**NEMA 23 stepper motor, 3 N·m**

**Who and why**
- Builders of small mills, laser cutters and plotters need a motor that positions an axis without feedback.
- We make small electric motors and sell this one without a driver.

**Performance**
- Two phases, 3 A each, from a bipolar current-regulating driver fed with 24 to 48 V.
- 1.8° a step; 3 N·m holding; 2.3 N·m at 29 rpm; rapid moves up to 1,500 rpm.
- Shaft load: 75 N sideways, 20 mm from the mounting face, with 15 N pushing inward.

**Fit**
- NEMA 23 face: pilot 38.1 x 1.6 mm, four M5 bolts on a 47.14 mm square, with room for their 8.5 mm heads behind the face.
- Pilot run-out to the shaft: 0.075 mm at most.
- Shaft for existing hubs: 8 mm (0 to 0.013 under), tip 34 mm from the face, two flats at 90°, 7.5 mm over each.
- Within 57 mm square; a local bump of up to 3 mm is allowed.
- At most 110 mm behind the face, including the cable's bend.
- At most 1.7 kg.
- At least 1 m of cable with bare ends. A tug must not reach the connections.

**Surroundings**
- Dry workshop, 0 to 40 °C, with dust and fine chips; no coolant.
- Bolted to an aluminium plate. Windings stay below 130 °C at rated current.

**Business**
- 20,000 a year.
- Works cost: €22 at most.
- Tooling: €250,000 in all. We won't pay for two tools where one can serve.
- Hand work: 8 minutes a motor at most.

**Design reasoning**

**Torque from a 57 mm square**

The frame fixes the width, so torque has to come from length and from a small air gap. A step of 1.8° is 200 steps a turn. A plain magnet rotor would need 100 poles round its rim, each about 1.1 mm wide at 35 mm diameter, and most of their flux would leak to the next pole. I choose a hybrid: toothed iron cores with axially magnetised rings between them. Fifty teeth have a pitch of 7.2°, and a quarter of that is the step. Eight stator poles stand 45° apart, which is 6.25 rotor pitches, so neighbouring poles are a quarter pitch out of phase. They belong to the two phases in turn.

I plan on a shear stress of about 24 kPa at the rotor surface. With a 34.86 mm rotor and 66 mm of core, torque is 2π × 0.01743² × 0.066 × 24,000 = 3.0 N·m. That settles the length: 77 mm of stator and an 11.5 mm bell at each end, 100 mm in all.

One magnet between two 33 mm cores would be the simplest rotor. Its 32 x 11.4 mm ring has a face of 702 mm², but each core's rim has 3,614 mm². With three magnets and six 11 mm cores, each rim is 1,205 mm², so the flux is three times less diluted. The price is two more magnets. South cores stand half a pitch, 3.6°, from north cores. The middle magnet is reversed, so neighbouring segments meet like pole to like pole.

The stator stack is also the housing. A 2 mm aluminium sleeve would take that much from the iron behind the slots, which is only 3.1 mm thick at the sides. The corners are recessed along the whole body to clear the M5 bolts. Four M3 x 95 tie screws on 50 x 32 mm clamp bell, stack and bell. At 0.6 N·m each pulls about 0.6/(0.2 × 0.003) = 1,000 N. At a friction of 0.15 and their radius of 29.7 mm the four hold about 18 N·m, six times the motor's torque.

**Keeping 0.07 mm open**

The nominal gap is (35 − 34.86)/2 = 0.07 mm, and everything that carries the rotor has to respect it. Each bell has a turned spigot of 34.99 mm that enters the stator bore, and its bearing seat is cut in the same chucking. Dowels would add two more fits to the chain.

The side load acts 25.5 mm from the middle of the front bearing, and the bearings are 87 mm apart. The front one carries 75 × 112.5/87 = 97 N, the rear one 22 N. An 8 mm shaft right through would bow by 0.0642 × 1,912 × 87²/(193,000 × 201) = 0.024 mm, a third of the gap. With an 11 mm core seat the same sum gives 0.007 mm. That calls for 10 mm journals and 6000-2Z bearings, whose shields keep out coarse dust. I specify C3 clearance because the press fit takes up part of it.

A wave washer behind the rear outer ring pushes the rotor forward with 50 N against a shoulder in the front bell. The 15 N inward load can't lift it off. Stack lengths vary, so a shim of 0.1 to 1 mm sets the washer's height.

The shaft is stainless 303. A magnetic shaft would short the magnets from core to core. Its seat is knurled and bites into the cores; the brittle magnets slide over the knurl and are glued. At the output flats, counting only the 7.0 mm round core of the section, 75 N at 18 mm and 3 N·m together give less than 90 MPa. At the 7.7 mm undercut by the front journal it is 68 MPa; even tripled for the sharp corner, that stays under 303's fatigue limit of about 240 MPa.

**Winding and cable**

The 3 A rating and the top speed pull against each other: more turns give torque for less current, but inductance rises with their square. I settle on 42 turns of 0.5 mm wire a pole, in seven layers of six. Each phase is one 31 m wire, needle-wound in place over four poles. Separate coils would leave sixteen ends to join by hand; this leaves four, plus the four cable cores. They meet on a half-ring FR4 board at the rear.

The slots are lined by two glass-filled nylon insulators with 38 mm legs, which almost meet inside the stack. Both come from one mould. Each has eight pins. At the front, seven of them hook the crossovers; at the rear, four are heat-staked over the board.

A cable leaving backwards would need about 15 mm to bend, which breaks the 110 mm limit. It leaves through the side of the rear bell, in an EPDM grommet. A cable tie on the jacket, just inside the grommet, takes a tug before the solder does. For packing, the cable is wound round the body.

**Pieces at 20,000 a year**

The bells are die-cast A380, then turned and drilled. Milling them from solid would cut away most of each block, which €22 doesn't allow. Zinc would cast as well, but the pair would weigh about 0.25 kg instead of 0.10 kg and use more than half of my mass margin. Casting asks for draft, 0.8 mm radii and 0.4 mm of stock on turned faces. The front seat is bored with the bell held by its finished pilot, which keeps the pilot's run-out to the shaft small.

Stator and rotor sheets are stamped from 0.5 mm M400-50A and lock together by half-sheared pegs. A pierced sheet ends each stack, so stacks part without a separate operation. The stator bore is honed and the rotor ground, both after stacking. The spacers between cores and bearings are turned from aluminium tube. Magnets, bearings, washer, shim, screws, wire, tie and cable are bought.

**Putting it together**

Shim and wave washer go into the rear bell, then the wound stator with its board, grommet and cable. The cores are pressed on the shaft in a fixture that holds them by the teeth and sets the half pitch. Each magnet is slid on and glued between its two cores as they go on. The rotor is ground, then spacers and bearings follow. The rotor is lowered on a guide, the front bell goes on, and four screws from the front close the motor. Their heads are 0.3 mm below the mounting face. In the field the motor is replaced whole.

**Check against the brief**

The model doesn't yet have the changes called for below: it still has the 34.86 mm rotor, the 100 mm body, the 0.04 mm pilot position, the open rear bell and the 105 °C cable, and it names no smallest plate.

- Step: met, 1.8°.
- Holding torque of 3 N·m and 2.3 N·m at 29 rpm: missed with the rotor that the gap needs. The 34.86 mm rotor is sized for both with nothing to spare, and a smaller one gives less. Before release stack and rotor must grow into the 10 mm of length still free, at some cost in mass and heat. How far has to be worked out from a torque test with the smaller rotor.
- 1,500 rpm: to be tested. I expect only about 0.13 N·m there, which isn't shown to move an axis; if it doesn't, the coils need fewer turns, which costs holding torque at 3 A.
- Driver: wound for 3 A a phase and 24 to 48 V; to be tested with the torque.
- Shaft loads: missed. Strength and preload are met, but the gap is too small at the tolerance limits. At the largest bore it is 0.078 mm. Spigot play 0.017, spigot position 0.010, seat play 0.011 and bending 0.007 add up to 0.045 mm. I estimate that the magnets' pull multiplies this by 1.6, to 0.072 mm. The bearings' own play and run-out come on top and can use up the rest. An ordinary 6000 may run out by 0.010 mm, which puts the rotor 0.005 mm off centre; times 1.6 that is 0.008 mm, and only 0.006 mm is left. So before release the rotor must be ground smaller, by an amount still to be worked out from the bearings' full play and run-out, and that costs holding torque. To be tested at the tolerance limits.
- NEMA 23 face and shaft: met. Pilot 38.1 x 1.6 mm, 5.1 mm holes on 47.14 mm, and 4.5 mm free round each bolt's axis where its head needs 4.25 mm. Shaft 7.987 to 8 mm, tip at 34 mm, two flats at 90°, 7.5 mm over each.
- Pilot run-out: missed at the tolerance limits. Position gives 0.04 mm and seat play 0.022 mm, together 0.062 mm. The bearing's own run-out comes on top: 0.015 mm for an ordinary outer ring makes 0.077 mm, against 0.075 mm. The pilot's position on the front bell must be held closer, and the run-out is to be measured.
- Size: met. The flange is 56.4 mm square (limit 57), the body 100 mm long (limit 110) with the cable bending at its side, and the grommet stands 1.5 mm proud (limit 3).
- Mass: estimated at about 1.5 kg, to be weighed. Growing by the full 10 mm would add about 0.16 kg and nearly reach the 1.7 kg limit, so the new length needs its own sum.
- Cable: length met, 1.3 m where 1 m is asked; each core ends 10 mm bare. Tug to be tested.
- Temperature: missed as long as no smallest plate is named. Two phases make 2 × 3² × 2.7 = 49 W cold, and about 70 W with the copper at 130 °C. About 0.026 m² of surface at 12 W/m²K sheds some 28 W at a 90 K rise, so the plate must take the other 42 W. That counts the stack as hot as the copper; the drop between them is still to be measured. The cable is rated for only 105 °C, 25 K less than the windings beside it may reach, and there is no thermal switch. Before release the cable must become one with cores and jacket rated for 150 °C. A heat test must also find the smallest plate that keeps the windings below 130 °C at 3 A, and the data sheet must name it.
- Dust: the bells and shields close the motor, but the shaft has no seal and the rear bell has an open 10 mm hole. The hole needs a cover; the rest is to be tested.
- Cost, tooling and hand time: not costed. Cast bells, one insulator mould, the stack as housing and one wire a phase serve them, but €22, €250,000 and 8 minutes have yet to be shown by a costing and a timed build.

With the current off, only the small detent torque holds the shaft. A vertical axis needs its own brake.

design.py (build123d, millimetres) builds the pieces and their assembly, and ends with product, the parts list, where each made piece names the folder of its shop programs. Its other words: bodies: what moves as one, the first standing still; joins: how the copies of a body hold; joints: a tree, each at 0 in the pose drawn; flexible: thin and springy; cables: drawn only; order: each copy with the way it comes from, and how far; show: about six seconds of the product at work; stands: false if it is held, hung or bolted down; mounted: what a wall, door or bench holds; set: formed after fitting; in_place: wound, tied or threaded where it sits; yearly: how many are made in a year; spec: the ratings, loads, sizes and flows of such a product; drives: what moves each axis; tolerances: datums, sizes and fits that matter, by piece.

FILE: design.py
"""Two-phase hybrid stepper motor, NEMA 23, long body: 1.8 degrees a step, 3 N m, 3 A.

Every piece is built about the motor's axis, its z. The cable leaves toward -y.
"""

import math

from build123d import *


# Body
AXIS_HEIGHT = 48
LENGTH = 100  # rear face to mounting face
BELL = 11.5  # length of each end bell
STACK = LENGTH - 2 * BELL
BODY = 56.2  # across the stack
SIDE = 38.1  # width of a side between the corner recesses
RECESS_R = 4.5
EDGE_R = 1.5

# Mounting face, to NEMA 23
FLANGE = 56.4
FLANGE_T = 4.8
FLANGE_R = 2.5
MOUNT_PITCH = 47.14
MOUNT_HOLE = 5.1
PILOT_D = 38.1
PILOT_H = 1.6
SHAFT_HOLE = 10

# Tie screws, M3 x 95, small pan head with cross recess
SCREW_D = 3
SCREW_PITCH = 0.5
SCREW_L = 95
SCREW_THREAD = 20
SCREW_HEAD_D = 5.2  # the least that bears on the casting without crushing it
SCREW_HEAD_H = 2.4
SCREW_GRID = (50, 32)
SCREW_HOLE = 3.4
SCREW_HOLE_EDGE = 0.1  # leaves the small head its bearing face
NOTCH_W = 6.2
NOTCH_DEPTH = 2.7
NOTCH_R = 0.5

# Die-cast bells; z runs outward from the face that lies on the stack
DRAFT = 1
CORE_DRAFT = 2
STOCK = 0.4  # left on faces that are turned
CAST_R = 0.8
POCKET = 25.9  # axis to the flats of the octagonal room for the coil ends
POCKET_R = 1.5
FRONT_POCKET = 8.6
REAR_POCKET = 9.6
BOSS_D = 36
SPIGOT_D = 34.99  # 0.01 of play in the stator bore
SPIGOT_H = 1
SPIGOT_RELIEF = 0.2  # keeps the boss off the pole teeth
SEAT_D = 26.007  # the middle of H6 for bearing 6000
RELIEF_D = 20  # the shoulder touches the outer ring only
RELIEF_DEPTH = 1
LEAD_IN = 0.3

# Stator: eight poles of six teeth
SHEET = 0.5
STATOR_SHEETS = round(STACK / SHEET)
BORE = 35
POLES = 8
POLE_STEP = 360 / POLES
POLE_TEETH = 6
POLE_TOOTH_STEP = 6.9  # a little under the rotor's 7.2, for low detent torque
POLE_GROOVE_W = 1.35
POLE_GROOVE_DEPTH = 0.8
POLE_W = 5.5  # carries the flux of 3 N m
POLE_ROOT = 19.1  # axis to where the neck meets the shoe
SHOE_ANGLE = 17
YOKE = 25  # axis to the bottom of the slots
SLOT_R = 0.4
MOUTH = 2.3  # passes the winding needle
LOCK_D = 2  # half-sheared pegs that lock each sheet to the next
LOCK_H = 0.25
LOCK_GRIP = 0.02
STATOR_LOCK_GRID = (31, 49)

# Rotor: three magnets, each between two cores of fifty teeth
AIR_GAP = 0.07  # takes up the fits, run-out, the magnets' pull and the rated side load
ROTOR_D = BORE - 2 * AIR_GAP
ROTOR_TEETH = 50
ROTOR_GROOVE_W = 1.4
ROTOR_GROOVE_DEPTH = 1.1
ROTOR_HOLE = 10.95  # 0.05 tight on the seat, and the knurl's crests cut into it
ROTOR_LOCKS = 4
ROTOR_LOCK_R = 11
CORE_SHEETS = 22
CORE = CORE_SHEETS * SHEET
SEGMENTS = 3
MAGNET_D = 32
MAGNET_HOLE = 11.4  # slides over the knurl's crests
MAGNET_T = 2
MAGNET_EDGE = 0.2
SEGMENT = 2 * CORE + MAGNET_T
ROTOR = SEGMENTS * SEGMENT
ROTOR_Z = (LENGTH - ROTOR) / 2

# Bearings 6000-2Z/C3, spacers and preload
BEARING_BORE = 10
BEARING_D = 26
BEARING_W = 8
INNER_RING_D = 15.1
SHIELD_HOLE = 15.6
SHIELD_D = 22.6
SHIELD_SUNK = 0.3
BEARING_EDGE = 0.3
SPACER_D = 14
SPACER_HOLE = 10.1
SPACER_EDGE = 0.3
REAR_SPACER = 2.5
FRONT_SPACER = 4.5
WAVE_D = 25.6
WAVE_HOLE = 20.8
WAVE_T = 0.4
WAVE_H = 0.8  # 1.3 when free: it pushes with 50 N
SHIM_D = 25.9  # DIN 988 19 x 26
SHIM_HOLE = 19
SHIM_T = 0.5  # chosen from 0.1 to 1 to suit the stacks, which sets the preload
REAR_BEARING_Z = ROTOR_Z - REAR_SPACER - BEARING_W
FRONT_BEARING_Z = ROTOR_Z + ROTOR + FRONT_SPACER
REAR_FLOOR = REAR_BEARING_Z - WAVE_H - SHIM_T
REAR_SEAT = BELL - REAR_FLOOR
FRONT_SEAT = FRONT_BEARING_Z + BEARING_W - (LENGTH - BELL)

# Shaft; z runs from its rear end
SHAFT_D = 7.994  # the middle of 8, from 0 to 0.013 under
SHAFT_OUT = 34  # beyond the mounting face
SHAFT_L = LENGTH + SHAFT_OUT - REAR_BEARING_Z
SHAFT_END = 0.4
FLAT_OVER = 7.5  # each flat to the opposite side
FLAT_L = 32
FLAT_ANGLE = 205
JOURNAL_D = 10.004  # the middle of k5 in bearing 6000
CORE_SEAT_D = 11  # as turned; its straight knurl raises crests of 11.1 to 11.3
CORE_SEAT_FROM = ROTOR_Z - REAR_BEARING_Z
CORE_SEAT_TO = CORE_SEAT_FROM + ROTOR
JOURNAL_TO = CORE_SEAT_TO + FRONT_SPACER + BEARING_W + LEAD_IN
UNDERCUT_W = 1.1  # run-out for the grinding wheel
UNDERCUT_DEPTH = 0.15
CENTRE_D = 2.5  # 60 degree centres, for grinding the rotor

# Insulation
LEG_PLAY = 0.1
LEG_T = 0.9
LEG_L = 38  # the legs of the two insulators almost meet
LEG_DRAFT = 0.5
PLATE_T = 0.9
LINING = LEG_PLAY + LEG_T  # iron to the inside of a leg, at its root
WINDOW = 1.35  # iron to copper, clear of the legs' tips
WINDOW_R = 0.5  # the wire bends over this edge
WALL_IN = 24.25
WALL_OUT = 25.3
WALL_H = 5.2  # holds the board and its solder clear of the coil ends
WALL_GAP_W = 13  # lets the cable in
WALL_GAP_H = 2
GUARD_IN = 18.5
GUARD_T = 0.95
GUARD_W = 10.4
GUARD_H = 4.6
GUARD_CORNER = 1.5
PIN_D = 1.6  # hooks the crossovers in front, carries the board behind
PIN_H = 8.2
PIN_R = 24.2
RIB_W = 1.8
MOULD_DRAFT = 0.6

# Windings: four coils of 42 turns to a phase, 31 m of wire, 2.8 ohm
WIRE_D = 0.5
WIRE_STEP = 0.52  # with its enamel
LAYER_TURNS = 6
LAYERS = 7
LEAD_R = 1
LEAD_U = WALL_IN - 0.3  # leads and crossovers lie along the wall
TOP_ROW = YOKE - WINDOW - WIRE_D / 2
FIRST_LAYER = POLE_W / 2 + WINDOW + WIRE_D / 2
LAST_LAYER = FIRST_LAYER + (LAYERS - 1) * WIRE_STEP
LOW_ROW = TOP_ROW - LAYER_TURNS * WIRE_STEP
PHASE_ANGLE = {"A": 90, "B": 90 + POLE_STEP}  # first pole of each phase

# Junction board
BOARD_T = 1.2  # its plated holes are the solder seats
BOARD_IN = 18.9
BOARD_R = 1
BOARD_PIN_HOLE = 1.7
STAKE_D = 2.5  # the pins' tips are melted flat over the board
STAKE_H = 0.5
WIRE_HOLE = 0.7
LEAD_HOLE = 0.9
LEAD_PAD_R = 21.2
LEAD_PAD_ANGLE = {"green": 7, "blue": 52, "black": 106, "red": 151}
WIRE_PROUD = 0.8  # winding ends above the board

# Cable, 4 x 22 AWG, and its grommet
CABLE_D = 5
JACKET_BORE = 3.4
CABLE_STEP = 10  # length of the arcs that it is drawn with
LEAD_D = 1.3
LEAD_LAY = 0.93  # cable's axis to each core
LEAD_BEND = 4.5
END_LAY = -45  # how the cores are turned at the cut end
STRANDS_D = 0.75
STRIPPED = 40
BARE = 10
EXIT_Z = BELL / 2
COLLAR_W = 8
COLLAR_T = 1.5
EXIT_W = 7
EXIT_WALL = 26.7  # axis to the inside of the thinned wall at the cable notch
EXIT_ROOM_W = 13
GROMMET_LIP_W = 10
GROMMET_LIP_T = 1
TIE_W = 1.8
TIE_T = 0.8
TIE_HEAD = (3.4, 3, 2.4)
GRIP_D = 4.6  # grommet and tie squeeze the jacket to this
JACKET_END = EXIT_WALL - GROMMET_LIP_T - TIE_W - 0.2

# The 1300 of cable as it is wound round the body: (distance from the rear face, angle about the axis, radius)
CABLE_TURNS = [
    (6.5, 274.5, 39), (10, 288, 47.5), (15.5, 312, 50), (18, 0, 35.5),  # out of the grommet
    (22, 35, 37), (30, 70, 35.5), (37.5, 105, 36), (42, 145, 38), (43, 175, 37), (38, 200, 40), (37.5, 235, 45.5), (31, 270, 45.5), (25, 315, 49), (20.5, 0, 40.5),
    (22, 35, 42), (33.5, 70, 40.5), (41.5, 105, 39.5), (47.5, 145, 39.5), (50.5, 175, 37), (46, 200, 39), (45.5, 235, 47), (42, 270, 45), (39.5, 315, 49.5), (43, 0, 38.5),
    (43, 35, 38.5), (44, 70, 37.5), (49.5, 105, 36.5), (55.5, 145, 38), (58.5, 175, 37), (59.5, 200, 36.5), (61, 235, 44.5), (62, 270, 45), (62, 315, 50), (60.5, 0, 40.5),
    (60.5, 35, 44.5), (58, 70, 44.5), (49.5, 105, 44.5), (38, 145, 45.5), (33, 175, 43), (31.5, 200, 42), (29, 230, 40.5),
    (42.5, 255, 41), (67, 262, 39), (76.5, 280, 37.5), (73, 302, 41.5), (28.5, 301, 40.5), (24.5, 288, 37), (25.5, 255, 32.5), (35.5, 240, 35.5),
    (55, 230, 35.5), (67, 226, 35.5),
]
# Each core: its place in the jacket, as an angle, and where its insulation ends beside the flange
LEADS = {"green": (45, (-29, -22.6)), "red": (135, (-29, -20.8)), "black": (225, (-30.3, -21.6)), "blue": (315, (-30.3, -23.6))}


def polar(radius, angle):
    return radius * math.cos(math.radians(angle)), radius * math.sin(math.radians(angle))


def turned(point, angle):
    c, s = polar(1, angle)
    return (point[0] * c - point[1] * s, point[0] * s + point[1] * c, *point[2:])


def tan(angle):
    return math.tan(math.radians(angle))


def grid(pitch_x, pitch_y):
    return [(i * pitch_x / 2, j * pitch_y / 2) for i, j in ((1, 1), (-1, 1), (-1, -1), (1, -1))]


SCREWS = grid(*SCREW_GRID)
MOUNTS = grid(MOUNT_PITCH, MOUNT_PITCH)
STATOR_LOCK_SPOTS = grid(*STATOR_LOCK_GRID)
ROTOR_LOCK_SPOTS = [polar(ROTOR_LOCK_R, 360 * k / ROTOR_LOCKS) for k in range(ROTOR_LOCKS)]
POLE_ANGLES = [k * POLE_STEP for k in range(POLES)]
POLE_GROOVE_ANGLES = [pole + (k - POLE_TEETH / 2 + 1) * POLE_TOOTH_STEP for pole in POLE_ANGLES for k in range(POLE_TEETH - 1)]
PINS = [polar(PIN_R, pole + POLE_STEP / 2) for pole in POLE_ANGLES]
BOARD_PINS = PINS[:POLES // 2]


def body_outline(width):
    """A square with its corners recessed for the mounting bolts."""
    with BuildSketch() as outline:
        Rectangle(width, width)
        with GridLocations(2 * SIDE, 2 * SIDE, 2, 2):
            RectangleRounded(SIDE, SIDE, RECESS_R, mode=Mode.SUBTRACT)
        fillet([v for v in outline.vertices() if max(abs(v.X), abs(v.Y)) > width / 2 - EDGE_R], EDGE_R)
    return outline.sketch


def octagon(apothem, corner_r=0):
    with BuildSketch() as shape:
        RegularPolygon(apothem, POLES, major_radius=False, rotation=POLE_STEP / 2)
        if corner_r:
            fillet(shape.vertices(), corner_r)
    return shape.sketch


def slot_corners(inset=0):
    """Half of the slot beside the pole on +x, so far inside the iron: mouth, neck root, neck top, slot middle."""
    side, bottom, middle = POLE_W / 2 + inset, YOKE - inset, tan(POLE_STEP / 2)
    root = POLE_ROOT + inset * tan(45 - SHOE_ANGLE / 2)
    mouth = (root + side * tan(SHOE_ANGLE)) / (1 + middle * tan(SHOE_ANGLE))
    return [(mouth, mouth * middle), (root, side), (bottom, side), (bottom, bottom * middle)]


def slot_room(inset=0):
    """One slot without its mouth."""
    half = slot_corners(inset)
    other = [turned((u, -v), POLE_STEP) for u, v in half[2:0:-1]]
    with BuildSketch() as room:
        Polygon(*half, *other, align=None)
        if inset < SLOT_R:
            fillet(room.vertices().sort_by_distance((*half[0], 0))[1:], SLOT_R)
    return room.sketch


def slot_mouth():
    with BuildSketch() as mouth:
        with PolarLocations(POLE_ROOT, 1, POLE_STEP / 2):
            Rectangle(2 * (POLE_ROOT - BORE / 2 + 1), MOUTH)
    return mouth.sketch


def interlocked(outline, spots, end_sheet):
    """A lamination with pegs above and pits below; the last sheet of a stack has holes instead."""
    with BuildPart() as sheet:
        extrude(outline, SHEET)
        with BuildSketch(), Locations(spots):
            Circle(LOCK_D / 2)
        extrude(amount=SHEET if end_sheet else LOCK_H, mode=Mode.SUBTRACT)
        if not end_sheet:
            with BuildSketch(Plane.XY.offset(SHEET)), Locations(spots):
                Circle((LOCK_D + LOCK_GRIP) / 2)
            extrude(amount=LOCK_H)
    return sheet.part


def stator_outline():
    outside, room, mouth = body_outline(BODY), slot_room(), slot_mouth()
    with BuildSketch() as outline:
        add(outside)
        Circle(BORE / 2, mode=Mode.SUBTRACT)
        with PolarLocations(0, POLES):
            add(room, mode=Mode.SUBTRACT)
            add(mouth, mode=Mode.SUBTRACT)
        with Locations([Location((*polar(BORE / 2 - POLE_GROOVE_DEPTH, a), 0), a) for a in POLE_GROOVE_ANGLES]):
            SlotOverall(4 * POLE_GROOVE_DEPTH, POLE_GROOVE_W, mode=Mode.SUBTRACT)
        with Locations(SCREWS):
            Circle(SCREW_HOLE / 2, mode=Mode.SUBTRACT)
    return outline.sketch


def make_stator_lamination():
    return interlocked(stator_outline(), STATOR_LOCK_SPOTS, end_sheet=False)


def make_stator_end_lamination():
    return interlocked(stator_outline(), STATOR_LOCK_SPOTS, end_sheet=True)


def rotor_outline():
    with BuildSketch() as outline:
        Circle(ROTOR_D / 2)
        with PolarLocations(ROTOR_D / 2, ROTOR_TEETH):
            SlotOverall(2 * ROTOR_GROOVE_DEPTH, ROTOR_GROOVE_W, mode=Mode.SUBTRACT)
        Circle(ROTOR_HOLE / 2, mode=Mode.SUBTRACT)
    return outline.sketch


def make_rotor_lamination():
    return interlocked(rotor_outline(), ROTOR_LOCK_SPOTS, end_sheet=False)


def make_rotor_end_lamination():
    return interlocked(rotor_outline(), ROTOR_LOCK_SPOTS, end_sheet=True)


def coil_room(depth):
    """What the die's core leaves open in a bell: an octagonal room round the bearing boss."""
    mouth = octagon(POCKET, POCKET_R)
    with BuildPart() as room:
        with BuildSketch(Plane.XY.offset(-STOCK)):
            add(mouth)
        extrude(amount=STOCK + depth, taper=CORE_DRAFT)
        fillet(room.faces().sort_by(Axis.Z)[-1].edges(), CAST_R)
    return room.part


def bearing_boss(depth):
    """The boss as cast, with a fillet at the floor of the coil room."""
    top, foot = -SPIGOT_H - STOCK, BOSS_D / 2 + (depth + SPIGOT_H + STOCK) * tan(CORE_DRAFT)
    with BuildPart() as boss:
        with BuildSketch(Plane.XZ) as section:
            Polygon((0, top), (BOSS_D / 2, top), (foot, depth), (foot + 2 * CAST_R, depth), (foot + 2 * CAST_R, depth + STOCK), (0, depth + STOCK), align=None)
            fillet(section.vertices().sort_by_distance((foot, depth, 0))[0], CAST_R)
        revolve(axis=Axis.Z)
    return boss.part


def cored_seat(seat, relief):
    """The bearing seat as cast."""
    top, floor, mouth = -SPIGOT_H - STOCK, seat - STOCK, SEAT_D / 2 - STOCK
    corner = (mouth - (floor - top) * tan(CORE_DRAFT), floor)
    step = [(RELIEF_D / 2, floor), (RELIEF_D / 2 - relief - STOCK, seat + relief), (0, seat + relief)] if relief else [(0, floor)]
    with BuildPart() as core:
        with BuildSketch(Plane.XZ) as section:
            Polygon((0, top), (mouth, top), corner, *step, align=None)
            fillet(section.vertices().sort_by_distance((*corner, 0))[0], CAST_R)
        revolve(axis=Axis.Z)
    return core.part


def turned_seat(seat):
    """What the lathe takes from a bell in one chucking: stack face, spigot and bearing seat."""
    spigot, bore, clear = SPIGOT_D / 2, SEAT_D / 2, -SPIGOT_H - 2 * STOCK
    with BuildPart() as cut:
        with BuildSketch(Plane.XZ):
            Polygon((0, clear), (FLANGE, clear), (FLANGE, 0), (BOSS_D / 2 + 1, 0), (BOSS_D / 2 + 1, SPIGOT_RELIEF), (spigot, SPIGOT_RELIEF),
                    (spigot, LEAD_IN - SPIGOT_H), (spigot - LEAD_IN, -SPIGOT_H), (bore + LEAD_IN, -SPIGOT_H), (bore, LEAD_IN - SPIGOT_H),
                    (bore, seat), (0, seat), align=None)
        revolve(axis=Axis.Z)
    return cut.part


def screw_notch():
    """Room for a screw head, open to the side of the flange; its floor is at z = 0."""
    deep = NOTCH_DEPTH + STOCK
    with BuildPart() as notch:
        with BuildSketch(Plane.XY.offset(deep).reverse()):
            SlotCenterToCenter(NOTCH_W, NOTCH_W + 2 * deep * tan(CORE_DRAFT))
        extrude(amount=deep, taper=CORE_DRAFT)
        fillet(notch.faces().sort_by(Axis.Z)[0].edges(), NOTCH_R)
    return notch.part


def front_bell_casting():
    outline, room, boss, seat = body_outline(FLANGE), coil_room(FRONT_POCKET), bearing_boss(FRONT_POCKET), cored_seat(FRONT_SEAT, RELIEF_DEPTH)
    notch, parting = screw_notch(), Plane.XY.offset(BELL - FLANGE_T)
    with BuildPart() as bell:
        with BuildSketch(parting):
            RectangleRounded(FLANGE, FLANGE, FLANGE_R)
        extrude(amount=FLANGE_T + STOCK, taper=DRAFT)
        with BuildSketch(parting.reverse()):
            add(outline)
        extrude(amount=BELL - FLANGE_T + STOCK, taper=DRAFT)
        with BuildSketch(Plane.XY.offset(BELL + STOCK)):
            Circle(PILOT_D / 2 + STOCK)
        extrude(amount=PILOT_H, taper=CORE_DRAFT)
        add(room, mode=Mode.SUBTRACT)
        add(boss)
        add(seat, mode=Mode.SUBTRACT)
        with Locations((0, 0, BELL - NOTCH_DEPTH)), GridLocations(SCREW_GRID[0] + NOTCH_W, SCREW_GRID[1], 2, 2):
            add(notch, mode=Mode.SUBTRACT)
    return bell.part


def make_front_bell():
    casting, seat = front_bell_casting(), turned_seat(FRONT_SEAT)
    pilot, top = PILOT_D / 2, BELL + PILOT_H
    with BuildPart() as bell:
        add(casting)
        add(seat, mode=Mode.SUBTRACT)
        with BuildSketch(Plane.XZ):  # mounting face and pilot
            Polygon((0, top), (pilot - LEAD_IN, top), (pilot, top - LEAD_IN), (pilot, BELL), (FLANGE, BELL), (FLANGE, top + 1), (0, top + 1), align=None)
        revolve(axis=Axis.Z, mode=Mode.SUBTRACT)
        with Locations((0, 0, top)):
            CounterSinkHole(SHAFT_HOLE / 2, SHAFT_HOLE / 2 + LEAD_IN, counter_sink_angle=90)
        with Locations([(x, y, BELL) for x, y in MOUNTS]):
            CounterSinkHole(MOUNT_HOLE / 2, MOUNT_HOLE / 2 + LEAD_IN, counter_sink_angle=90)
        with Locations([(x, y, BELL - NOTCH_DEPTH) for x, y in SCREWS]):
            CounterSinkHole(SCREW_HOLE / 2, SCREW_HOLE / 2 + SCREW_HOLE_EDGE, counter_sink_angle=90)
    return bell.part


def rear_bell_outside():
    outline = body_outline(BODY)
    with BuildPart() as outside:
        with BuildSketch(Plane.XY.offset(-STOCK)):
            add(outline)
        extrude(amount=BELL + STOCK, taper=DRAFT)
        fillet(outside.faces().sort_by(Axis.Z)[-1].edges(), CAST_R)
    return outside.part


def exit_notch(start):
    """The U round the cable, open toward the stack."""
    flare = EXIT_W / 2 + (EXIT_Z - start) * tan(CORE_DRAFT)
    with BuildSketch() as notch:
        with BuildLine():
            Polyline((-EXIT_W / 2, EXIT_Z), (-flare, start), (flare, start), (EXIT_W / 2, EXIT_Z))
            ThreePointArc((EXIT_W / 2, EXIT_Z), (0, EXIT_Z + EXIT_W / 2), (-EXIT_W / 2, EXIT_Z))
        make_face()
    return notch.sketch


def rear_bell_casting():
    outside, room, boss, seat, notch = rear_bell_outside(), coil_room(REAR_POCKET), bearing_boss(REAR_POCKET), cored_seat(REAR_SEAT, 0), exit_notch(-STOCK)
    with BuildPart() as bell:
        add(outside)
        add(room, mode=Mode.SUBTRACT)
        add(boss)
        add(seat, mode=Mode.SUBTRACT)
        with BuildSketch(Plane.XY.offset(-STOCK)), Locations((0, -POCKET + 1)):  # the wall is thinned for the grommet
            RectangleRounded(EXIT_ROOM_W, 2 * (EXIT_WALL - POCKET + 1), CAST_R)
        extrude(amount=STOCK + REAR_POCKET, taper=DRAFT, mode=Mode.SUBTRACT)
        with BuildSketch(Plane.XZ.offset(POCKET)):
            add(notch)
        extrude(amount=BODY / 2 - POCKET + 1, mode=Mode.SUBTRACT)
    return bell.part


def make_rear_bell():
    casting, seat = rear_bell_casting(), turned_seat(REAR_SEAT)
    with BuildPart() as bell:
        add(casting)
        add(seat, mode=Mode.SUBTRACT)
        with Locations((0, 0, BELL)):
            CounterSinkHole(SHAFT_HOLE / 2, SHAFT_HOLE / 2 + LEAD_IN, counter_sink_angle=90)
        with Locations(Plane.XY.reverse()), Locations(SCREWS):  # tapped M3
            CounterSinkHole(SCREW_D / 2, SCREW_D / 2 + LEAD_IN, counter_sink_angle=90)
    return bell.part


def make_shaft():
    out, journal, seat, centre = SHAFT_D / 2, JOURNAL_D / 2, CORE_SEAT_D / 2, CENTRE_D / 2
    with BuildPart() as shaft:
        with BuildSketch(Plane.XZ):
            Polygon((0, centre / tan(30)), (centre, 0), (journal - LEAD_IN, 0), (journal, LEAD_IN), (journal, CORE_SEAT_FROM),
                    (seat - LEAD_IN, CORE_SEAT_FROM), (seat, CORE_SEAT_FROM + LEAD_IN), (seat, CORE_SEAT_TO - LEAD_IN), (seat - LEAD_IN, CORE_SEAT_TO),
                    (journal, CORE_SEAT_TO), (journal, JOURNAL_TO - LEAD_IN), (journal - LEAD_IN, JOURNAL_TO), (out, JOURNAL_TO),
                    (out, SHAFT_L - SHAFT_END), (out - SHAFT_END, SHAFT_L), (centre, SHAFT_L), (0, SHAFT_L - centre / tan(30)), align=None)
            with Locations((journal, CORE_SEAT_FROM - UNDERCUT_W / 2), (journal, CORE_SEAT_TO + UNDERCUT_W / 2), (out, JOURNAL_TO + UNDERCUT_W / 2)):
                Rectangle(2 * UNDERCUT_DEPTH, UNDERCUT_W, mode=Mode.SUBTRACT)
        revolve(axis=Axis.Z)
        with BuildSketch(Plane.XY.offset(SHAFT_L)), PolarLocations(FLAT_OVER, 2, angular_range=180):  # two flats at 90 degrees
            Rectangle(SHAFT_D, SHAFT_D)
        extrude(amount=-FLAT_L, mode=Mode.SUBTRACT)
    return shaft.part


def ring(outside, hole, length, edge=0):
    with BuildPart() as part:
        with BuildSketch():
            Circle(outside / 2)
            Circle(hole / 2, mode=Mode.SUBTRACT)
        extrude(amount=length)
        if edge:
            chamfer(part.edges().filter_by(GeomType.CIRCLE), edge)
    return part.part


def make_rear_spacer():
    return ring(SPACER_D, SPACER_HOLE, REAR_SPACER, SPACER_EDGE)


def make_front_spacer():
    return ring(SPACER_D, SPACER_HOLE, FRONT_SPACER, SPACER_EDGE)


def make_magnet():
    return ring(MAGNET_D, MAGNET_HOLE, MAGNET_T, MAGNET_EDGE)


def make_shim():
    return ring(SHIM_D, SHIM_HOLE, SHIM_T)


def make_bearing_inner_ring():
    return ring(INNER_RING_D, BEARING_BORE, BEARING_W, BEARING_EDGE)


def make_bearing_outer_ring():
    """The outer ring with its two shields; balls and cage are not drawn."""
    blank = ring(BEARING_D, SHIELD_HOLE, BEARING_W, BEARING_EDGE)
    with BuildPart() as outer:
        add(blank)
        with Locations((0, 0, 0), (0, 0, BEARING_W)):
            Cylinder(SHIELD_D / 2, 2 * SHIELD_SUNK, mode=Mode.SUBTRACT)
    return outer.part


def make_wave_washer():
    wave = (WAVE_H - WAVE_T) / 2
    rims = [Edge.make_spline([(*polar(d / 2, a), wave + polar(wave, 3 * a)[0]) for a in range(0, 360, 10)], periodic=True) for d in (WAVE_HOLE, WAVE_D)]
    with BuildPart() as washer:
        extrude(Face.make_surface_from_curves(*rims), amount=WAVE_T, dir=(0, 0, 1))
    return washer.part


def make_tie_screw():
    with BuildPart() as screw:
        Cylinder(SCREW_HEAD_D / 2, SCREW_HEAD_H, align=(Align.CENTER, Align.CENTER, Align.MIN))
        fillet(screw.faces().sort_by(Axis.Z)[-1].edges(), SCREW_HEAD_H / 2)
        Cylinder(SCREW_D / 2, SCREW_L, align=(Align.CENTER, Align.CENTER, Align.MAX))
        chamfer(screw.faces().sort_by(Axis.Z)[0].edges(), LEAD_IN)
        for plane in (Plane.XZ, Plane.YZ):  # cross recess
            with BuildSketch(plane), Locations((0, SCREW_HEAD_H)):
                Trapezoid(SCREW_D, 0.7 * SCREW_HEAD_H, 60, rotation=180, align=(Align.CENTER, Align.MIN))
            extrude(amount=SCREW_D / 8, both=True, mode=Mode.SUBTRACT)
    return screw.part


def leg_prism(section):
    """As long as a leg, and drawn in toward its tip."""
    with BuildPart() as prism:
        extrude(section, -LEG_L)
        draft(prism.faces().sort_by(Axis.Z)[1:-1], Plane.XY, -LEG_DRAFT)
    return prism.part


def leg_blank():
    """The leg in one slot, not yet hollow."""
    room, mouth = slot_room(LEG_PLAY), slot_mouth()
    with BuildSketch() as section:
        add(room)
        add(mouth, mode=Mode.SUBTRACT)
    return leg_prism(section.sketch)


def leg_window():
    """The room for two coil sides, parted by the rib that carries a pin."""
    room = slot_room(LINING)
    with BuildSketch() as window:
        add(room)
        with PolarLocations(PIN_R + RIB_W, 1, POLE_STEP / 2):
            SlotCenterToCenter(2 * RIB_W, RIB_W, mode=Mode.SUBTRACT)
    return window.sketch


def make_front_insulator():
    """End frame of the stator; z runs outward from the stack, and the legs line the slots."""
    window, mouth, wall_out = leg_window(), slot_mouth(), octagon(WALL_OUT)
    blank, hollow = leg_blank(), leg_prism(window)
    top, lean = Plane.XY.offset(PLATE_T), (WALL_H - PLATE_T) * tan(MOULD_DRAFT)
    with BuildPart() as leg:
        add(blank)
        add(hollow, mode=Mode.SUBTRACT)
    with BuildPart() as guard:
        with BuildSketch(Plane.XZ):
            Polygon((GUARD_IN, PLATE_T), (GUARD_IN + GUARD_T, PLATE_T), (GUARD_IN + GUARD_T - lean, GUARD_H), (GUARD_IN + lean, GUARD_H), align=None)
        revolve(axis=Axis.Z)
        with BuildSketch(Plane.YZ):
            half = [(GUARD_W / 2, PLATE_T), (GUARD_W / 2 - 2 * lean, GUARD_H - GUARD_CORNER), (GUARD_W / 2 - GUARD_CORNER, GUARD_H)]
            Polygon(*half, *[(-v, z) for v, z in reversed(half)], align=None)
        extrude(amount=YOKE, mode=Mode.INTERSECT)
    with BuildPart() as pin:
        with BuildSketch(Plane.XZ):
            Polygon((0, PLATE_T), (PIN_D / 2 + lean, PLATE_T), (PIN_D / 2, WALL_H + BOARD_T), (PIN_D / 2 - LEAD_IN, PIN_H), (0, PIN_H), align=None)
        revolve(axis=Axis.Z)
    with BuildPart() as insulator:
        with BuildSketch():  # plate
            add(wall_out)
            Circle(GUARD_IN, mode=Mode.SUBTRACT)
            with PolarLocations(0, POLES):
                add(window, mode=Mode.SUBTRACT)
                add(mouth, mode=Mode.SUBTRACT)
        extrude(amount=PLATE_T)
        flank = YOKE - LINING - slot_corners(LINING)[1][0]
        fillet([e for e in insulator.edges().group_by(Axis.Z)[-1] if math.isclose(e.length, flank, abs_tol=1e-4)], WINDOW_R)
        with BuildPart():  # wall
            with BuildSketch(top):
                add(wall_out)
            extrude(amount=WALL_H - PLATE_T, taper=MOULD_DRAFT)
            with BuildSketch(Plane.XY.offset(WALL_H).reverse()):
                RegularPolygon(WALL_IN + lean, POLES, major_radius=False, rotation=POLE_STEP / 2)
            extrude(amount=WALL_H - PLATE_T, taper=MOULD_DRAFT, mode=Mode.SUBTRACT)
            with BuildSketch(Plane.XZ), Locations((0, WALL_H)):
                Trapezoid(WALL_GAP_W, WALL_H - WALL_GAP_H, 80, rotation=180, align=(Align.CENTER, Align.MIN))
            extrude(amount=POCKET, mode=Mode.SUBTRACT)
        with PolarLocations(0, POLES):
            add(leg.part)
            add(guard.part)
        with Locations(PINS):
            add(pin.part)
    return insulator.part


def make_rear_insulator():
    """The same moulding, with four pins heat-staked over the board."""
    moulding = make_front_insulator()
    with BuildPart() as insulator:
        add(moulding)
        with BuildSketch(Plane.XY.offset(WALL_H + BOARD_T)) as heads, Locations(BOARD_PINS):
            Circle(STAKE_D / 2)
        extrude(amount=PIN_H, mode=Mode.SUBTRACT)
        extrude(heads.sketch, STAKE_H)
    return insulator.part


def coil_corners(side):
    """One coil on the pole at +x, as (x, y, z, bend radius), from its first corner at the front. It goes down the given side first."""
    corners, row = [], LAYER_TURNS
    for layer in range(LAYERS):
        for turn in range(LAYER_TURNS):
            start, row = row, row + (1 if layer % 2 else -1)
            climb = turn == LAYER_TURNS - 1 and layer < LAYERS - 1
            for at, y, front, level in ((start, side, 1, layer), (row, side, 0, layer), (row, -side, 0, layer), (row, -side, 1, layer + climb)):
                out = WIRE_D / 2 + level * WIRE_STEP
                z = STACK + PLATE_T + out if front else -PLATE_T - out
                corners.append((LOW_ROW + at * WIRE_STEP, y * (FIRST_LAYER + level * WIRE_STEP), z, WINDOW_R + out))
    return corners


def winding_corners():
    """One phase from end to end: four coils of alternating sense, with crossovers behind the front pins."""
    end = -WALL_H - BOARD_T - WIRE_PROUD
    high, low = STACK + PLATE_T + WIRE_D / 2 + (LAYERS - 1) * WIRE_STEP, STACK + PLATE_T + 2 * WIRE_D
    corner, leave = LEAD_U * tan(POLE_STEP / 2), LAST_LAYER + WIRE_STEP
    dive = lambda side: [(LEAD_U, side * FIRST_LAYER, low, WINDOW_R + WIRE_D / 2), (TOP_ROW, side * FIRST_LAYER, STACK + PLATE_T - WINDOW_R - 0.1, LEAD_R)]
    cross = [(LEAD_U, leave, high, LEAD_R), (LEAD_U, corner, high, LEAD_R), turned((LEAD_U, corner, (high + low) / 2 - WIRE_STEP, LEAD_R), POLE_STEP)]
    rise = (LOW_ROW, LAST_LAYER, high, LEAD_R)
    first = [(LEAD_U, FIRST_LAYER, end, 0)] + [(x, y, STACK - z, r) for x, y, z, r in dive(1) + coil_corners(1)[1:-3]] + [rise] + cross
    second = dive(1) + coil_corners(1)[1:] + [rise] + cross
    third = dive(-1) + coil_corners(-1)[1:-1] + [rise] + cross
    fourth = dive(1) + coil_corners(1)[1:-3] + [(LOW_ROW, LAST_LAYER, 0, LEAD_R), (LOW_ROW, LAST_LAYER, end, 0)]
    return [turned(c, 2 * k * POLE_STEP) for k, coil in enumerate((first, second, third, fourth)) for c in coil]


def bent_path(corners):
    """Straights and tangent arcs through corners (x, y, z, bend radius)."""
    points = [Vector(c[:3]) for c in corners]
    edges, start = [], points[0]
    for before, at, after, (*_, radius) in zip(points, points[1:], points[2:], corners[1:]):
        coming, going = (at - before).normalized(), (after - at).normalized()
        tangent = radius * tan(coming.get_angle(going) / 2)
        edges += [Edge.make_line(start, at - coming * tangent), Edge.make_tangent_arc(at - coming * tangent, coming, at + going * tangent)]
        start = at + going * tangent
    return Wire([*edges, Edge.make_line(start, points[-1])])


def make_phase_winding():
    corners = winding_corners()
    path = bent_path(corners)
    with BuildPart() as winding:
        with BuildSketch(Plane(corners[0][:3])):
            Circle(WIRE_D / 2)
        sweep(path=path)
    return winding.part


# Holes of the board, which faces the rear: its x runs against the stator's.
WINDING_PADS = {phase + end: (-x, y) for phase, angle in PHASE_ANGLE.items() for end, (x, y) in
                (("+", turned((LEAD_U, FIRST_LAYER), angle)), ("-", turned((LOW_ROW, LAST_LAYER), angle - 2 * POLE_STEP)))}
LEAD_PADS = {colour: polar(LEAD_PAD_R, 180 - angle) for colour, angle in LEAD_PAD_ANGLE.items()}


def board_outline():
    outside = octagon(WALL_OUT)
    with BuildSketch() as outline:
        add(outside)
        Circle(BOARD_IN, mode=Mode.SUBTRACT)
        split(bisect_by=Plane.XZ, keep=Keep.BOTTOM)
        fillet(outline.vertices(), BOARD_R)
    return outline.sketch


def make_junction_board():
    outline = board_outline()
    with BuildPart() as board:
        extrude(outline, BOARD_T)
        for spots, d in ((BOARD_PINS, BOARD_PIN_HOLE), (WINDING_PADS.values(), WIRE_HOLE), (LEAD_PADS.values(), LEAD_HOLE)):
            with Locations(*spots):
                Hole(d / 2)
    return board.part


def make_grommet():
    """Built in the rear bell's place: collar outside, neck in the notch, lip inside."""
    notch, inside = exit_notch(0), EXIT_WALL - (STOCK + EXIT_Z + EXIT_W / 2) * tan(DRAFT)
    with BuildPart() as grommet:
        with BuildSketch(Plane.XZ.offset(BODY / 2)), Locations((0, EXIT_Z)):
            RectangleRounded(COLLAR_W, BELL, CAST_R)
        extrude(amount=COLLAR_T)
        with BuildSketch(Plane.XZ.offset(inside)):
            add(notch)
        extrude(amount=BODY / 2 - inside)
        with BuildSketch(Plane.XZ.offset(inside)), Locations((0, (EXIT_Z + EXIT_W / 2) / 2)):
            RectangleRounded(GROMMET_LIP_W, EXIT_Z + EXIT_W / 2, CAST_R)
        extrude(amount=-GROMMET_LIP_T)
        with Locations(Plane.XZ.offset(BODY / 2 + COLLAR_T)), Locations((0, EXIT_Z)):
            CounterSinkHole(GRIP_D / 2, GRIP_D / 2 + LEAD_IN, counter_sink_angle=90)
    return grommet.part


def cable_path():
    """Straight through the grommet, then a chain of arcs along a smooth line through the turns."""
    collar = (0, -BODY / 2 - COLLAR_T, EXIT_Z)
    line = Edge.make_spline([collar, *((*polar(r, angle), z) for z, angle, r in CABLE_TURNS)], tangents=[(0, -1, 0), (0, 0, 1)], scale=False)
    steps = round(line.length / CABLE_STEP)
    on = [line @ 0, *(line @ ((k + 0.5) / steps) for k in range(steps)), line @ 1]
    points = [Vector(0, -JACKET_END, EXIT_Z), on[0] + (line % 0) * CABLE_STEP / 2,
              *(b + (b * 2 - a - c) / 8 for a, b, c in zip(on[1:], on[2:], on[3:-1])), on[-1] - (line % 1) * CABLE_STEP / 2, on[-1]]
    bends = [(*b, 0.48 * CABLE_STEP / tan((b - a).get_angle(c - b) / 2)) for a, b, c in zip(points, points[1:], points[2:])]
    return bent_path([(*points[0], 0), *bends, (*points[-1], 0)])


def make_cable():
    """The cable's jacket, in the motor's own frame."""
    path = cable_path()
    with BuildPart() as jacket:
        with BuildSketch(Plane(path @ 0, z_dir=path % 0)):
            Circle(CABLE_D / 2)
            Circle(JACKET_BORE / 2, mode=Mode.SUBTRACT)
        sweep(path=path)
    return jacket.part


def make_cable_tie():
    """Closed round the jacket, which runs along y; the tail is cut flush."""
    with BuildPart() as tie:
        with BuildSketch(Plane.XZ):
            Circle(GRIP_D / 2 + TIE_T)
            Circle(GRIP_D / 2, mode=Mode.SUBTRACT)
        extrude(amount=TIE_W / 2, both=True)
        with Locations((GRIP_D / 2, -TIE_W / 2, -TIE_T)):
            Box(*TIE_HEAD, align=Align.MIN)
    return tie.part

# Places. FRONT and REAR lie on the two faces of the stack, z outward.
MOTOR = Plane((0, 0, AXIS_HEIGHT), x_dir=(0, 1, 0), z_dir=(1, 0, 0)).location
STATOR = MOTOR * Pos(0, 0, BELL)
FRONT = STATOR * Pos(0, 0, STACK)
REAR = STATOR * Rot(0, 180, 0)
# The middle magnet is reversed, so the cores are north, south, south, north, north, south; south teeth stand half a pitch on.
CORES = [MOTOR * Pos(0, 0, ROTOR_Z + s * SEGMENT + k * (CORE + MAGNET_T)) * Rot(0, 0, (s + k) % 2 * 180 / ROTOR_TEETH) for s in range(SEGMENTS) for k in (0, 1)]

if __name__ == "__main__":
    stator_lamination, rotor_lamination, rotor_end_lamination = make_stator_lamination(), make_rotor_lamination(), make_rotor_end_lamination()
    winding, magnet, screw = make_phase_winding(), make_magnet(), make_tie_screw()
    inner_ring, outer_ring = make_bearing_inner_ring(), make_bearing_outer_ring()
    assembly = Compound(children=[
        REAR * make_rear_bell(),  # Rear bell-1
        FRONT * make_front_bell(),  # Front bell-1
        *[STATOR * Pos(0, 0, k * SHEET) * stator_lamination for k in range(STATOR_SHEETS - 1)],  # Stator lamination
        FRONT * Pos(0, 0, -SHEET) * make_stator_end_lamination(),  # Stator end lamination-1
        REAR * make_rear_insulator(),  # Rear insulator-1
        FRONT * Rot(0, 0, 180) * make_front_insulator(),  # Front insulator-1
        *[STATOR * Rot(0, 0, angle) * winding for angle in PHASE_ANGLE.values()],  # Phase winding
        REAR * Pos(0, 0, WALL_H) * make_junction_board(),  # Junction board-1
        REAR * make_grommet(),  # Grommet-1
        MOTOR * make_cable(),  # Cable-1
        REAR * Pos(0, -JACKET_END - TIE_W / 2, EXIT_Z) * make_cable_tie(),  # Cable tie-1
        MOTOR * Pos(0, 0, REAR_BEARING_Z) * Rot(0, 0, FLAT_ANGLE) * make_shaft(),  # Shaft-1
        *[core * Pos(0, 0, k * SHEET) * rotor_lamination for core in CORES for k in range(CORE_SHEETS - 1)],  # Rotor lamination
        *[core * Pos(0, 0, CORE - SHEET) * rotor_end_lamination for core in CORES],  # Rotor end lamination
        *[core * Pos(0, 0, CORE) * magnet for core in CORES[::2]],  # Magnet
        MOTOR * Pos(0, 0, ROTOR_Z - REAR_SPACER) * make_rear_spacer(),  # Rear spacer-1
        MOTOR * Pos(0, 0, ROTOR_Z + ROTOR) * make_front_spacer(),  # Front spacer-1
        *[MOTOR * Pos(0, 0, z) * inner_ring for z in (REAR_BEARING_Z, FRONT_BEARING_Z)],  # Bearing inner ring
        *[MOTOR * Pos(0, 0, z) * outer_ring for z in (REAR_BEARING_Z, FRONT_BEARING_Z)],  # Bearing outer ring
        MOTOR * Pos(0, 0, REAR_FLOOR) * make_shim(),  # Shim-1
        MOTOR * Pos(0, 0, REAR_FLOOR + SHIM_T) * make_wave_washer(),  # Wave washer-1
        *[FRONT * Pos(x, y, BELL - NOTCH_DEPTH) * screw for x, y in SCREWS],  # Tie screw
    ])


def copies(name, count, first=1):
    return [f"{name}-{k}" for k in range(first, first + count)]


def interlocks(sheets):
    return [[a, b, "press"] for a, b in zip(sheets, sheets[1:])]


def stacked(name, sheets):
    return {"group": name, "steps": [{"put": sheets[:1]}, *({"put": [sheet], "from": FORWARD, "travel": 2} for sheet in sheets[1:])]}


def place(frame, *point):
    return list((frame * Pos(*point)).position)


def cable(d, finish, stations):
    """A cable on the housing through (point, direction) in the motor's own frame."""
    return {"d": d, "finish": finish, "through": [["housing", place(MOTOR, *at), place(Location((0, 0, 0), MOTOR.orientation), *way)] for at, way in stations]}


def run_from_board(colour):
    """One core from its pad round the bearing boss to the jacket. Those of the far pads lie on the others."""
    across, up = polar(LEAD_LAY, LEADS[colour][0])
    hand, centre = math.copysign(1, across), Vector(abs(across) + LEAD_BEND, -JACKET_END)
    radius, joins = centre.length - LEAD_BEND, round(math.degrees(math.atan2(centre.Y, centre.X)))
    pad = LEAD_PAD_ANGLE[colour] if hand > 0 else 180 - LEAD_PAD_ANGLE[colour]
    on_board = BELL - WALL_H - BOARD_T - LEAD_D / 2
    start, lying = EXIT_Z + up, on_board - (LEAD_D if up < 0 else 0)
    drop = (start - lying) / (2 * LEAD_BEND)
    stations = [(polar(LEAD_PAD_R, pad), on_board, pad - 90, 0), *((polar(radius, a), lying, a - 90, 0) for a in reversed(range(joins + 20, pad - 20, 15))),
                (polar(radius, joins), (start + 2 * lying) / 3, joins - 90, drop), ((abs(across), -JACKET_END), start, -90, drop)]
    return [(Vector(hand * x, y, z), Vector(hand * polar(1, way)[0], polar(1, way)[1], slope)) for (x, y), z, way, slope in stations]


def jacket_frames():
    """(point, direction, across) along the jacket; the cores twist evenly into their places at the cut end."""
    frames, across = [], Vector(1, 0, 0)
    for straight in cable_path().edges().filter_by(GeomType.LINE):
        way = straight % 1
        across = (across - way * across.dot(way)).normalized()
        frames.append((straight @ 1, way, across))
    twist = END_LAY - math.degrees(math.atan2(across.Y, across.X))
    return [(at, way, across.rotate(Axis((0, 0, 0), way), twist * k / (len(frames) - 1))) for k, (at, way, across) in enumerate(frames)]


def cable_core(colour):
    """One core from end to end, with its tinned tip in the board and its bare tip outside."""
    (lay, beside), inside, way = LEADS[colour], run_from_board(colour), Vector(0, 0, 1)
    jacketed = [(at + across.rotate(Axis((0, 0, 0), along), lay) * LEAD_LAY, along) for at, along, across in jacket_frames()]
    pad, end = inside[0][0], Vector(*beside, CABLE_TURNS[-1][0] + STRIPPED - BARE)
    return [cable(STRANDS_D, "tin", [(pad + way * (LEAD_D / 2 + BOARD_T), -way), (pad, -way)]),
            cable(LEAD_D, f"{colour} plastic", [*inside, *jacketed, (end, way)]),
            cable(STRANDS_D, "tin", [(end, way), (end + way * BARE, way)])]


FORWARD, BACKWARD, UP, DOWN = [1, 0, 0], [-1, 0, 0], [0, 0, 1], [0, 0, -1]
STATOR_STACK = [*copies("Stator lamination", STATOR_SHEETS - 1), "Stator end lamination-1"]
CORE_STACKS = [[*copies("Rotor lamination", CORE_SHEETS - 1, 1 + k * (CORE_SHEETS - 1)), f"Rotor end lamination-{k + 1}"] for k in range(len(CORES))]
ROTOR_SHEETS = [sheet for core in CORE_STACKS for sheet in core]
SHEET_STEEL = "electrical steel M400-50A"
BEARING = {"bought": f"ball bearing 6000-2Z, clearance C3, {BEARING_BORE} x {BEARING_D} x {BEARING_W}", "material": "steel", "finish": "bright steel"}

# What keeps the rotor in the middle of the bore. Spigot and pilot run true to the bearing seat.
BELL_FITS = [{"at": [0, 0, BEARING_W / 2], "d": SEAT_D, "size": "JS6"}, {"at": [0, 0, -LEAD_IN], "d": SPIGOT_D, "size": "js6", "position": 0.02}]
PILOT_FIT = {"at": [0, 0, BELL + PILOT_H / 2], "d": PILOT_D, "size": [-0.05, 0.05], "position": 0.04}
STATOR_FIT = {"features": [{"at": [0, 0, SHEET / 2], "d": BORE, "size": "H6"}]}
ROTOR_FIT = {"features": [{"at": [0, 0, SHEET / 2], "d": ROTOR_D, "size": "h6"}]}
# The output end takes the user's pulley or coupling: 7.987 to 8.
OUTPUT_FIT = {"at": [-SHAFT_D / 2, 0, SHAFT_L - FLAT_L / 2], "size": [-0.007, 0.006]}

product = {
    "name": "NEMA 23 hybrid stepper motor, 3 N m",
    "yearly": 20000,
    "pieces": {
        "Front bell": {"folder": "front_bell", "material": "aluminium A380", "finish": "aluminium"},
        "Rear bell": {"folder": "rear_bell", "material": "aluminium A380", "finish": "aluminium"},
        # The stack is painted and honed as one, and only its outside is black
        "Stator lamination": {"folder": "stator_lamination", "material": SHEET_STEEL, "finish": "black paint"},
        "Stator end lamination": {"folder": "stator_end_lamination", "material": SHEET_STEEL, "finish": "black paint"},
        # The teeth are ground on the finished rotor, not sheet by sheet
        "Rotor lamination": {"folder": "rotor_lamination", "material": SHEET_STEEL, "finish": "steel"},
        "Rotor end lamination": {"folder": "rotor_end_lamination", "material": SHEET_STEEL, "finish": "steel"},
        "Shaft": {"folder": "shaft", "material": "stainless steel 303", "finish": "stainless steel"},
        "Rear spacer": {"folder": "rear_spacer", "material": "aluminium 6061-T6", "finish": "aluminium"},
        "Front spacer": {"folder": "front_spacer", "material": "aluminium 6061-T6", "finish": "aluminium"},
        "Front insulator": {"folder": "front_insulator", "material": "PA6-GF30", "finish": "white plastic"},
        "Rear insulator": {"folder": "rear_insulator", "material": "PA6-GF30", "finish": "white plastic", "set": True},
        "Junction board": {"folder": "junction_board", "material": "FR4", "finish": "green plastic"},
        "Grommet": {"folder": "grommet", "material": "rubber EPDM", "finish": "black rubber"},
        # Only the wire is bought: the maker winds it on the stator with a needle
        "Phase winding": {"bought": "enamelled copper wire 0.5 mm, class F, 31 m off the spool, wound as 4 coils of 42 turns, 3 A, 2.7 ohm", "material": "copper", "finish": "copper", "grams": 54, "flexible": True},
        "Cable": {"bought": "PVC cable 4 x 22 AWG, 300 V, 105 C, 5 x 1300", "material": "TPE", "finish": "black rubber", "grams": 45},
        "Magnet": {"bought": f"ring magnet {MAGNET_D} x {MAGNET_HOLE} x {MAGNET_T}, magnetised along, neodymium N35SH, 150 C", "material": "neodymium magnet", "finish": "nickel", "grams": 10.6},
        "Bearing inner ring": BEARING,
        "Bearing outer ring": BEARING,
        "Wave washer": {"bought": f"wave spring washer for bearing 6000, {WAVE_D} x {WAVE_HOLE} x {WAVE_T}, 50 N", "material": "spring steel", "finish": "bright steel", "grams": 0.55, "flexible": True},
        "Shim": {"bought": f"shim ring 19 x 26 x {SHIM_T}, steel, DIN 988", "material": "steel", "finish": "bright steel", "grams": 0.95},
        "Cable tie": {"bought": "cable tie 1.8 x 71, heat-stabilised nylon, 35 N", "material": "pa66", "finish": "natural white nylon", "grams": 0.1, "flexible": True},
        # Longer and smaller in the head than ISO 7045, from a maker of motor screws; tightened to 0.6 N m
        "Tie screw": {"bought": f"motor tie screw M{SCREW_D} x {SCREW_L}, pan head, cross recess PH1, steel 8.8, with locking patch", "material": "steel", "finish": "zinc steel", "grams": 5.6,
                      "threads": [{"male": True, "d": SCREW_D, "pitch": SCREW_PITCH, "from": [0, 0, SCREW_THREAD - SCREW_L], "to": [0, 0, -SCREW_L]}]},
    },
    "tolerances": {
        "Front bell": {"features": [*BELL_FITS, PILOT_FIT]},
        "Rear bell": {"features": BELL_FITS},
        "Stator lamination": STATOR_FIT,
        "Stator end lamination": STATOR_FIT,
        "Rotor lamination": ROTOR_FIT,
        "Rotor end lamination": ROTOR_FIT,
        "Shaft": {"features": [*({"at": [JOURNAL_D / 2, 0, z], "size": [-0.003, 0.003]} for z in (BEARING_W / 2, JOURNAL_TO - BEARING_W / 2)), OUTPUT_FIT]},
    },
    "bodies": {
        "housing": ["Front bell-1", "Rear bell-1"],
        "rotor": ["Shaft-1", *ROTOR_SHEETS, *copies("Magnet", SEGMENTS), "Rear spacer-1", "Front spacer-1", *copies("Bearing inner ring", 2)],
    },
    "joins": [
        *interlocks(STATOR_STACK),
        *(join for core in CORE_STACKS for join in interlocks(core)),
        *([sheet, "Shaft-1", "press"] for sheet in ROTOR_SHEETS),
        *([magnet, "Shaft-1", "glue"] for magnet in copies("Magnet", SEGMENTS)),
        *([ring, "Shaft-1", "press"] for ring in copies("Bearing inner ring", 2)),
        ["Rear insulator-1", "Junction board-1", "stake"],
        ["Cable-1", "Grommet-1", "press"],
        ["Cable tie-1", "Cable-1", "tie"],
        *([winding, "Junction board-1", "solder"] for winding in copies("Phase winding", 2)),
    ],
    "joints": [{"name": "shaft", "type": "hinge", "on": "housing", "moves": "rotor", "at": place(MOTOR, 0, 0, LENGTH), "axis": FORWARD}],
    # Both windings drive all three rotor segments. Peak is the holding torque; running torque falls from 2.3 N m at 29 rpm to 0.13 at 1,500
    "drives": [{"joint": "shaft", "by": ["Phase winding-1", "Magnet-2"], "rated": 2.3, "peak": 3, "speed": 9000, "brake": False}],
    # Supply: an outside driver with two H-bridges, fed with 24 to 48 V, regulates 3 A in each phase (8.4 V across 2.8 ohm).
    # Phase A: black core, board, Phase winding-1, board, green core. Phase B: red core, board, Phase winding-2, board, blue core.
    # There is no brake, encoder, sensor or fan; fuse and stop circuit belong to the host machine.
    "cables": [part for colour in LEADS for part in cable_core(colour)],
    "order": [
        {"put": ["Rear bell-1"]},
        {"put": ["Shim-1"], "from": FORWARD, "travel": 15},
        {"put": ["Wave washer-1"], "from": FORWARD, "travel": 15},
        {"group": "wound stator", "steps": [
            *stacked("stack", STATOR_STACK)["steps"],
            {"put": ["Rear insulator-1"], "from": BACKWARD, "travel": LEG_L + 3},
            {"put": ["Front insulator-1"], "from": FORWARD, "travel": LEG_L + 3},
            {"put": ["Phase winding-1"], "in_place": "wound"},
            {"put": ["Phase winding-2"], "in_place": "wound"},
            {"put": ["Junction board-1"], "from": BACKWARD, "travel": 6},
            {"put": ["Grommet-1"], "from": DOWN, "travel": 10},
            {"put": ["Cable-1"], "in_place": "threaded"},  # its cores are soldered now, but it is wound round the body only for packing
            {"put": ["Cable tie-1"], "in_place": "tied"}]},
        {"put": ["@wound stator"], "from": FORWARD, "travel": 20},
        {"group": "rotor", "steps": [
            {"put": ["Shaft-1"]},  # a fixture takes each core by its teeth and sets the half pitch
            *(step for k, core in enumerate(CORE_STACKS) for step in (
                stacked(f"core {k + 1}", core),
                {"put": [f"@core {k + 1}"], "from": FORWARD, "travel": SHAFT_L},
                *([] if k % 2 else [{"put": [f"Magnet-{k // 2 + 1}"], "from": FORWARD, "travel": SHAFT_L}]))),
            {"put": ["Rear spacer-1"], "from": BACKWARD, "travel": 15},
            {"put": ["Front spacer-1"], "from": FORWARD, "travel": 55},
            {"put": ["Bearing inner ring-1", "Bearing outer ring-1"], "from": BACKWARD, "travel": 12},
            {"put": ["Bearing inner ring-2", "Bearing outer ring-2"], "from": FORWARD, "travel": 50}]},
        {"put": ["@rotor"], "from": FORWARD, "travel": LENGTH},
        {"put": ["Front bell-1"], "from": FORWARD, "travel": 50},
        {"put": copies("Tie screw", len(SCREWS)), "from": FORWARD, "travel": LENGTH + SHAFT_OUT},
    ],
    "show": [{"move": {"shaft": 90}, "seconds": 1}, {"move": {"shaft": 0}, "seconds": 1}, {"move": {"shaft": 720}, "seconds": 4, "steady": True}],
    "stands": False,  # at work it is bolted by its flange
    "mounted": ["Front bell-1"],
    "spec": {
        "grams": 1450,
        "size": [LENGTH + SHAFT_OUT, None, None],
        "mates": [["Front bell-1", "NEMA 23"]],
        "volts": 48,
        "loads": [
            {"on": "Shaft-1", "newtons": 75, "way": DOWN, "at": place(MOTOR, 0, 0, LENGTH + 20)},
            {"on": "Shaft-1", "newtons": 15, "way": BACKWARD, "at": place(MOTOR, 0, 0, LENGTH + SHAFT_OUT)},
            {"joint": "shaft", "newton_metres": 3}],
    },
}
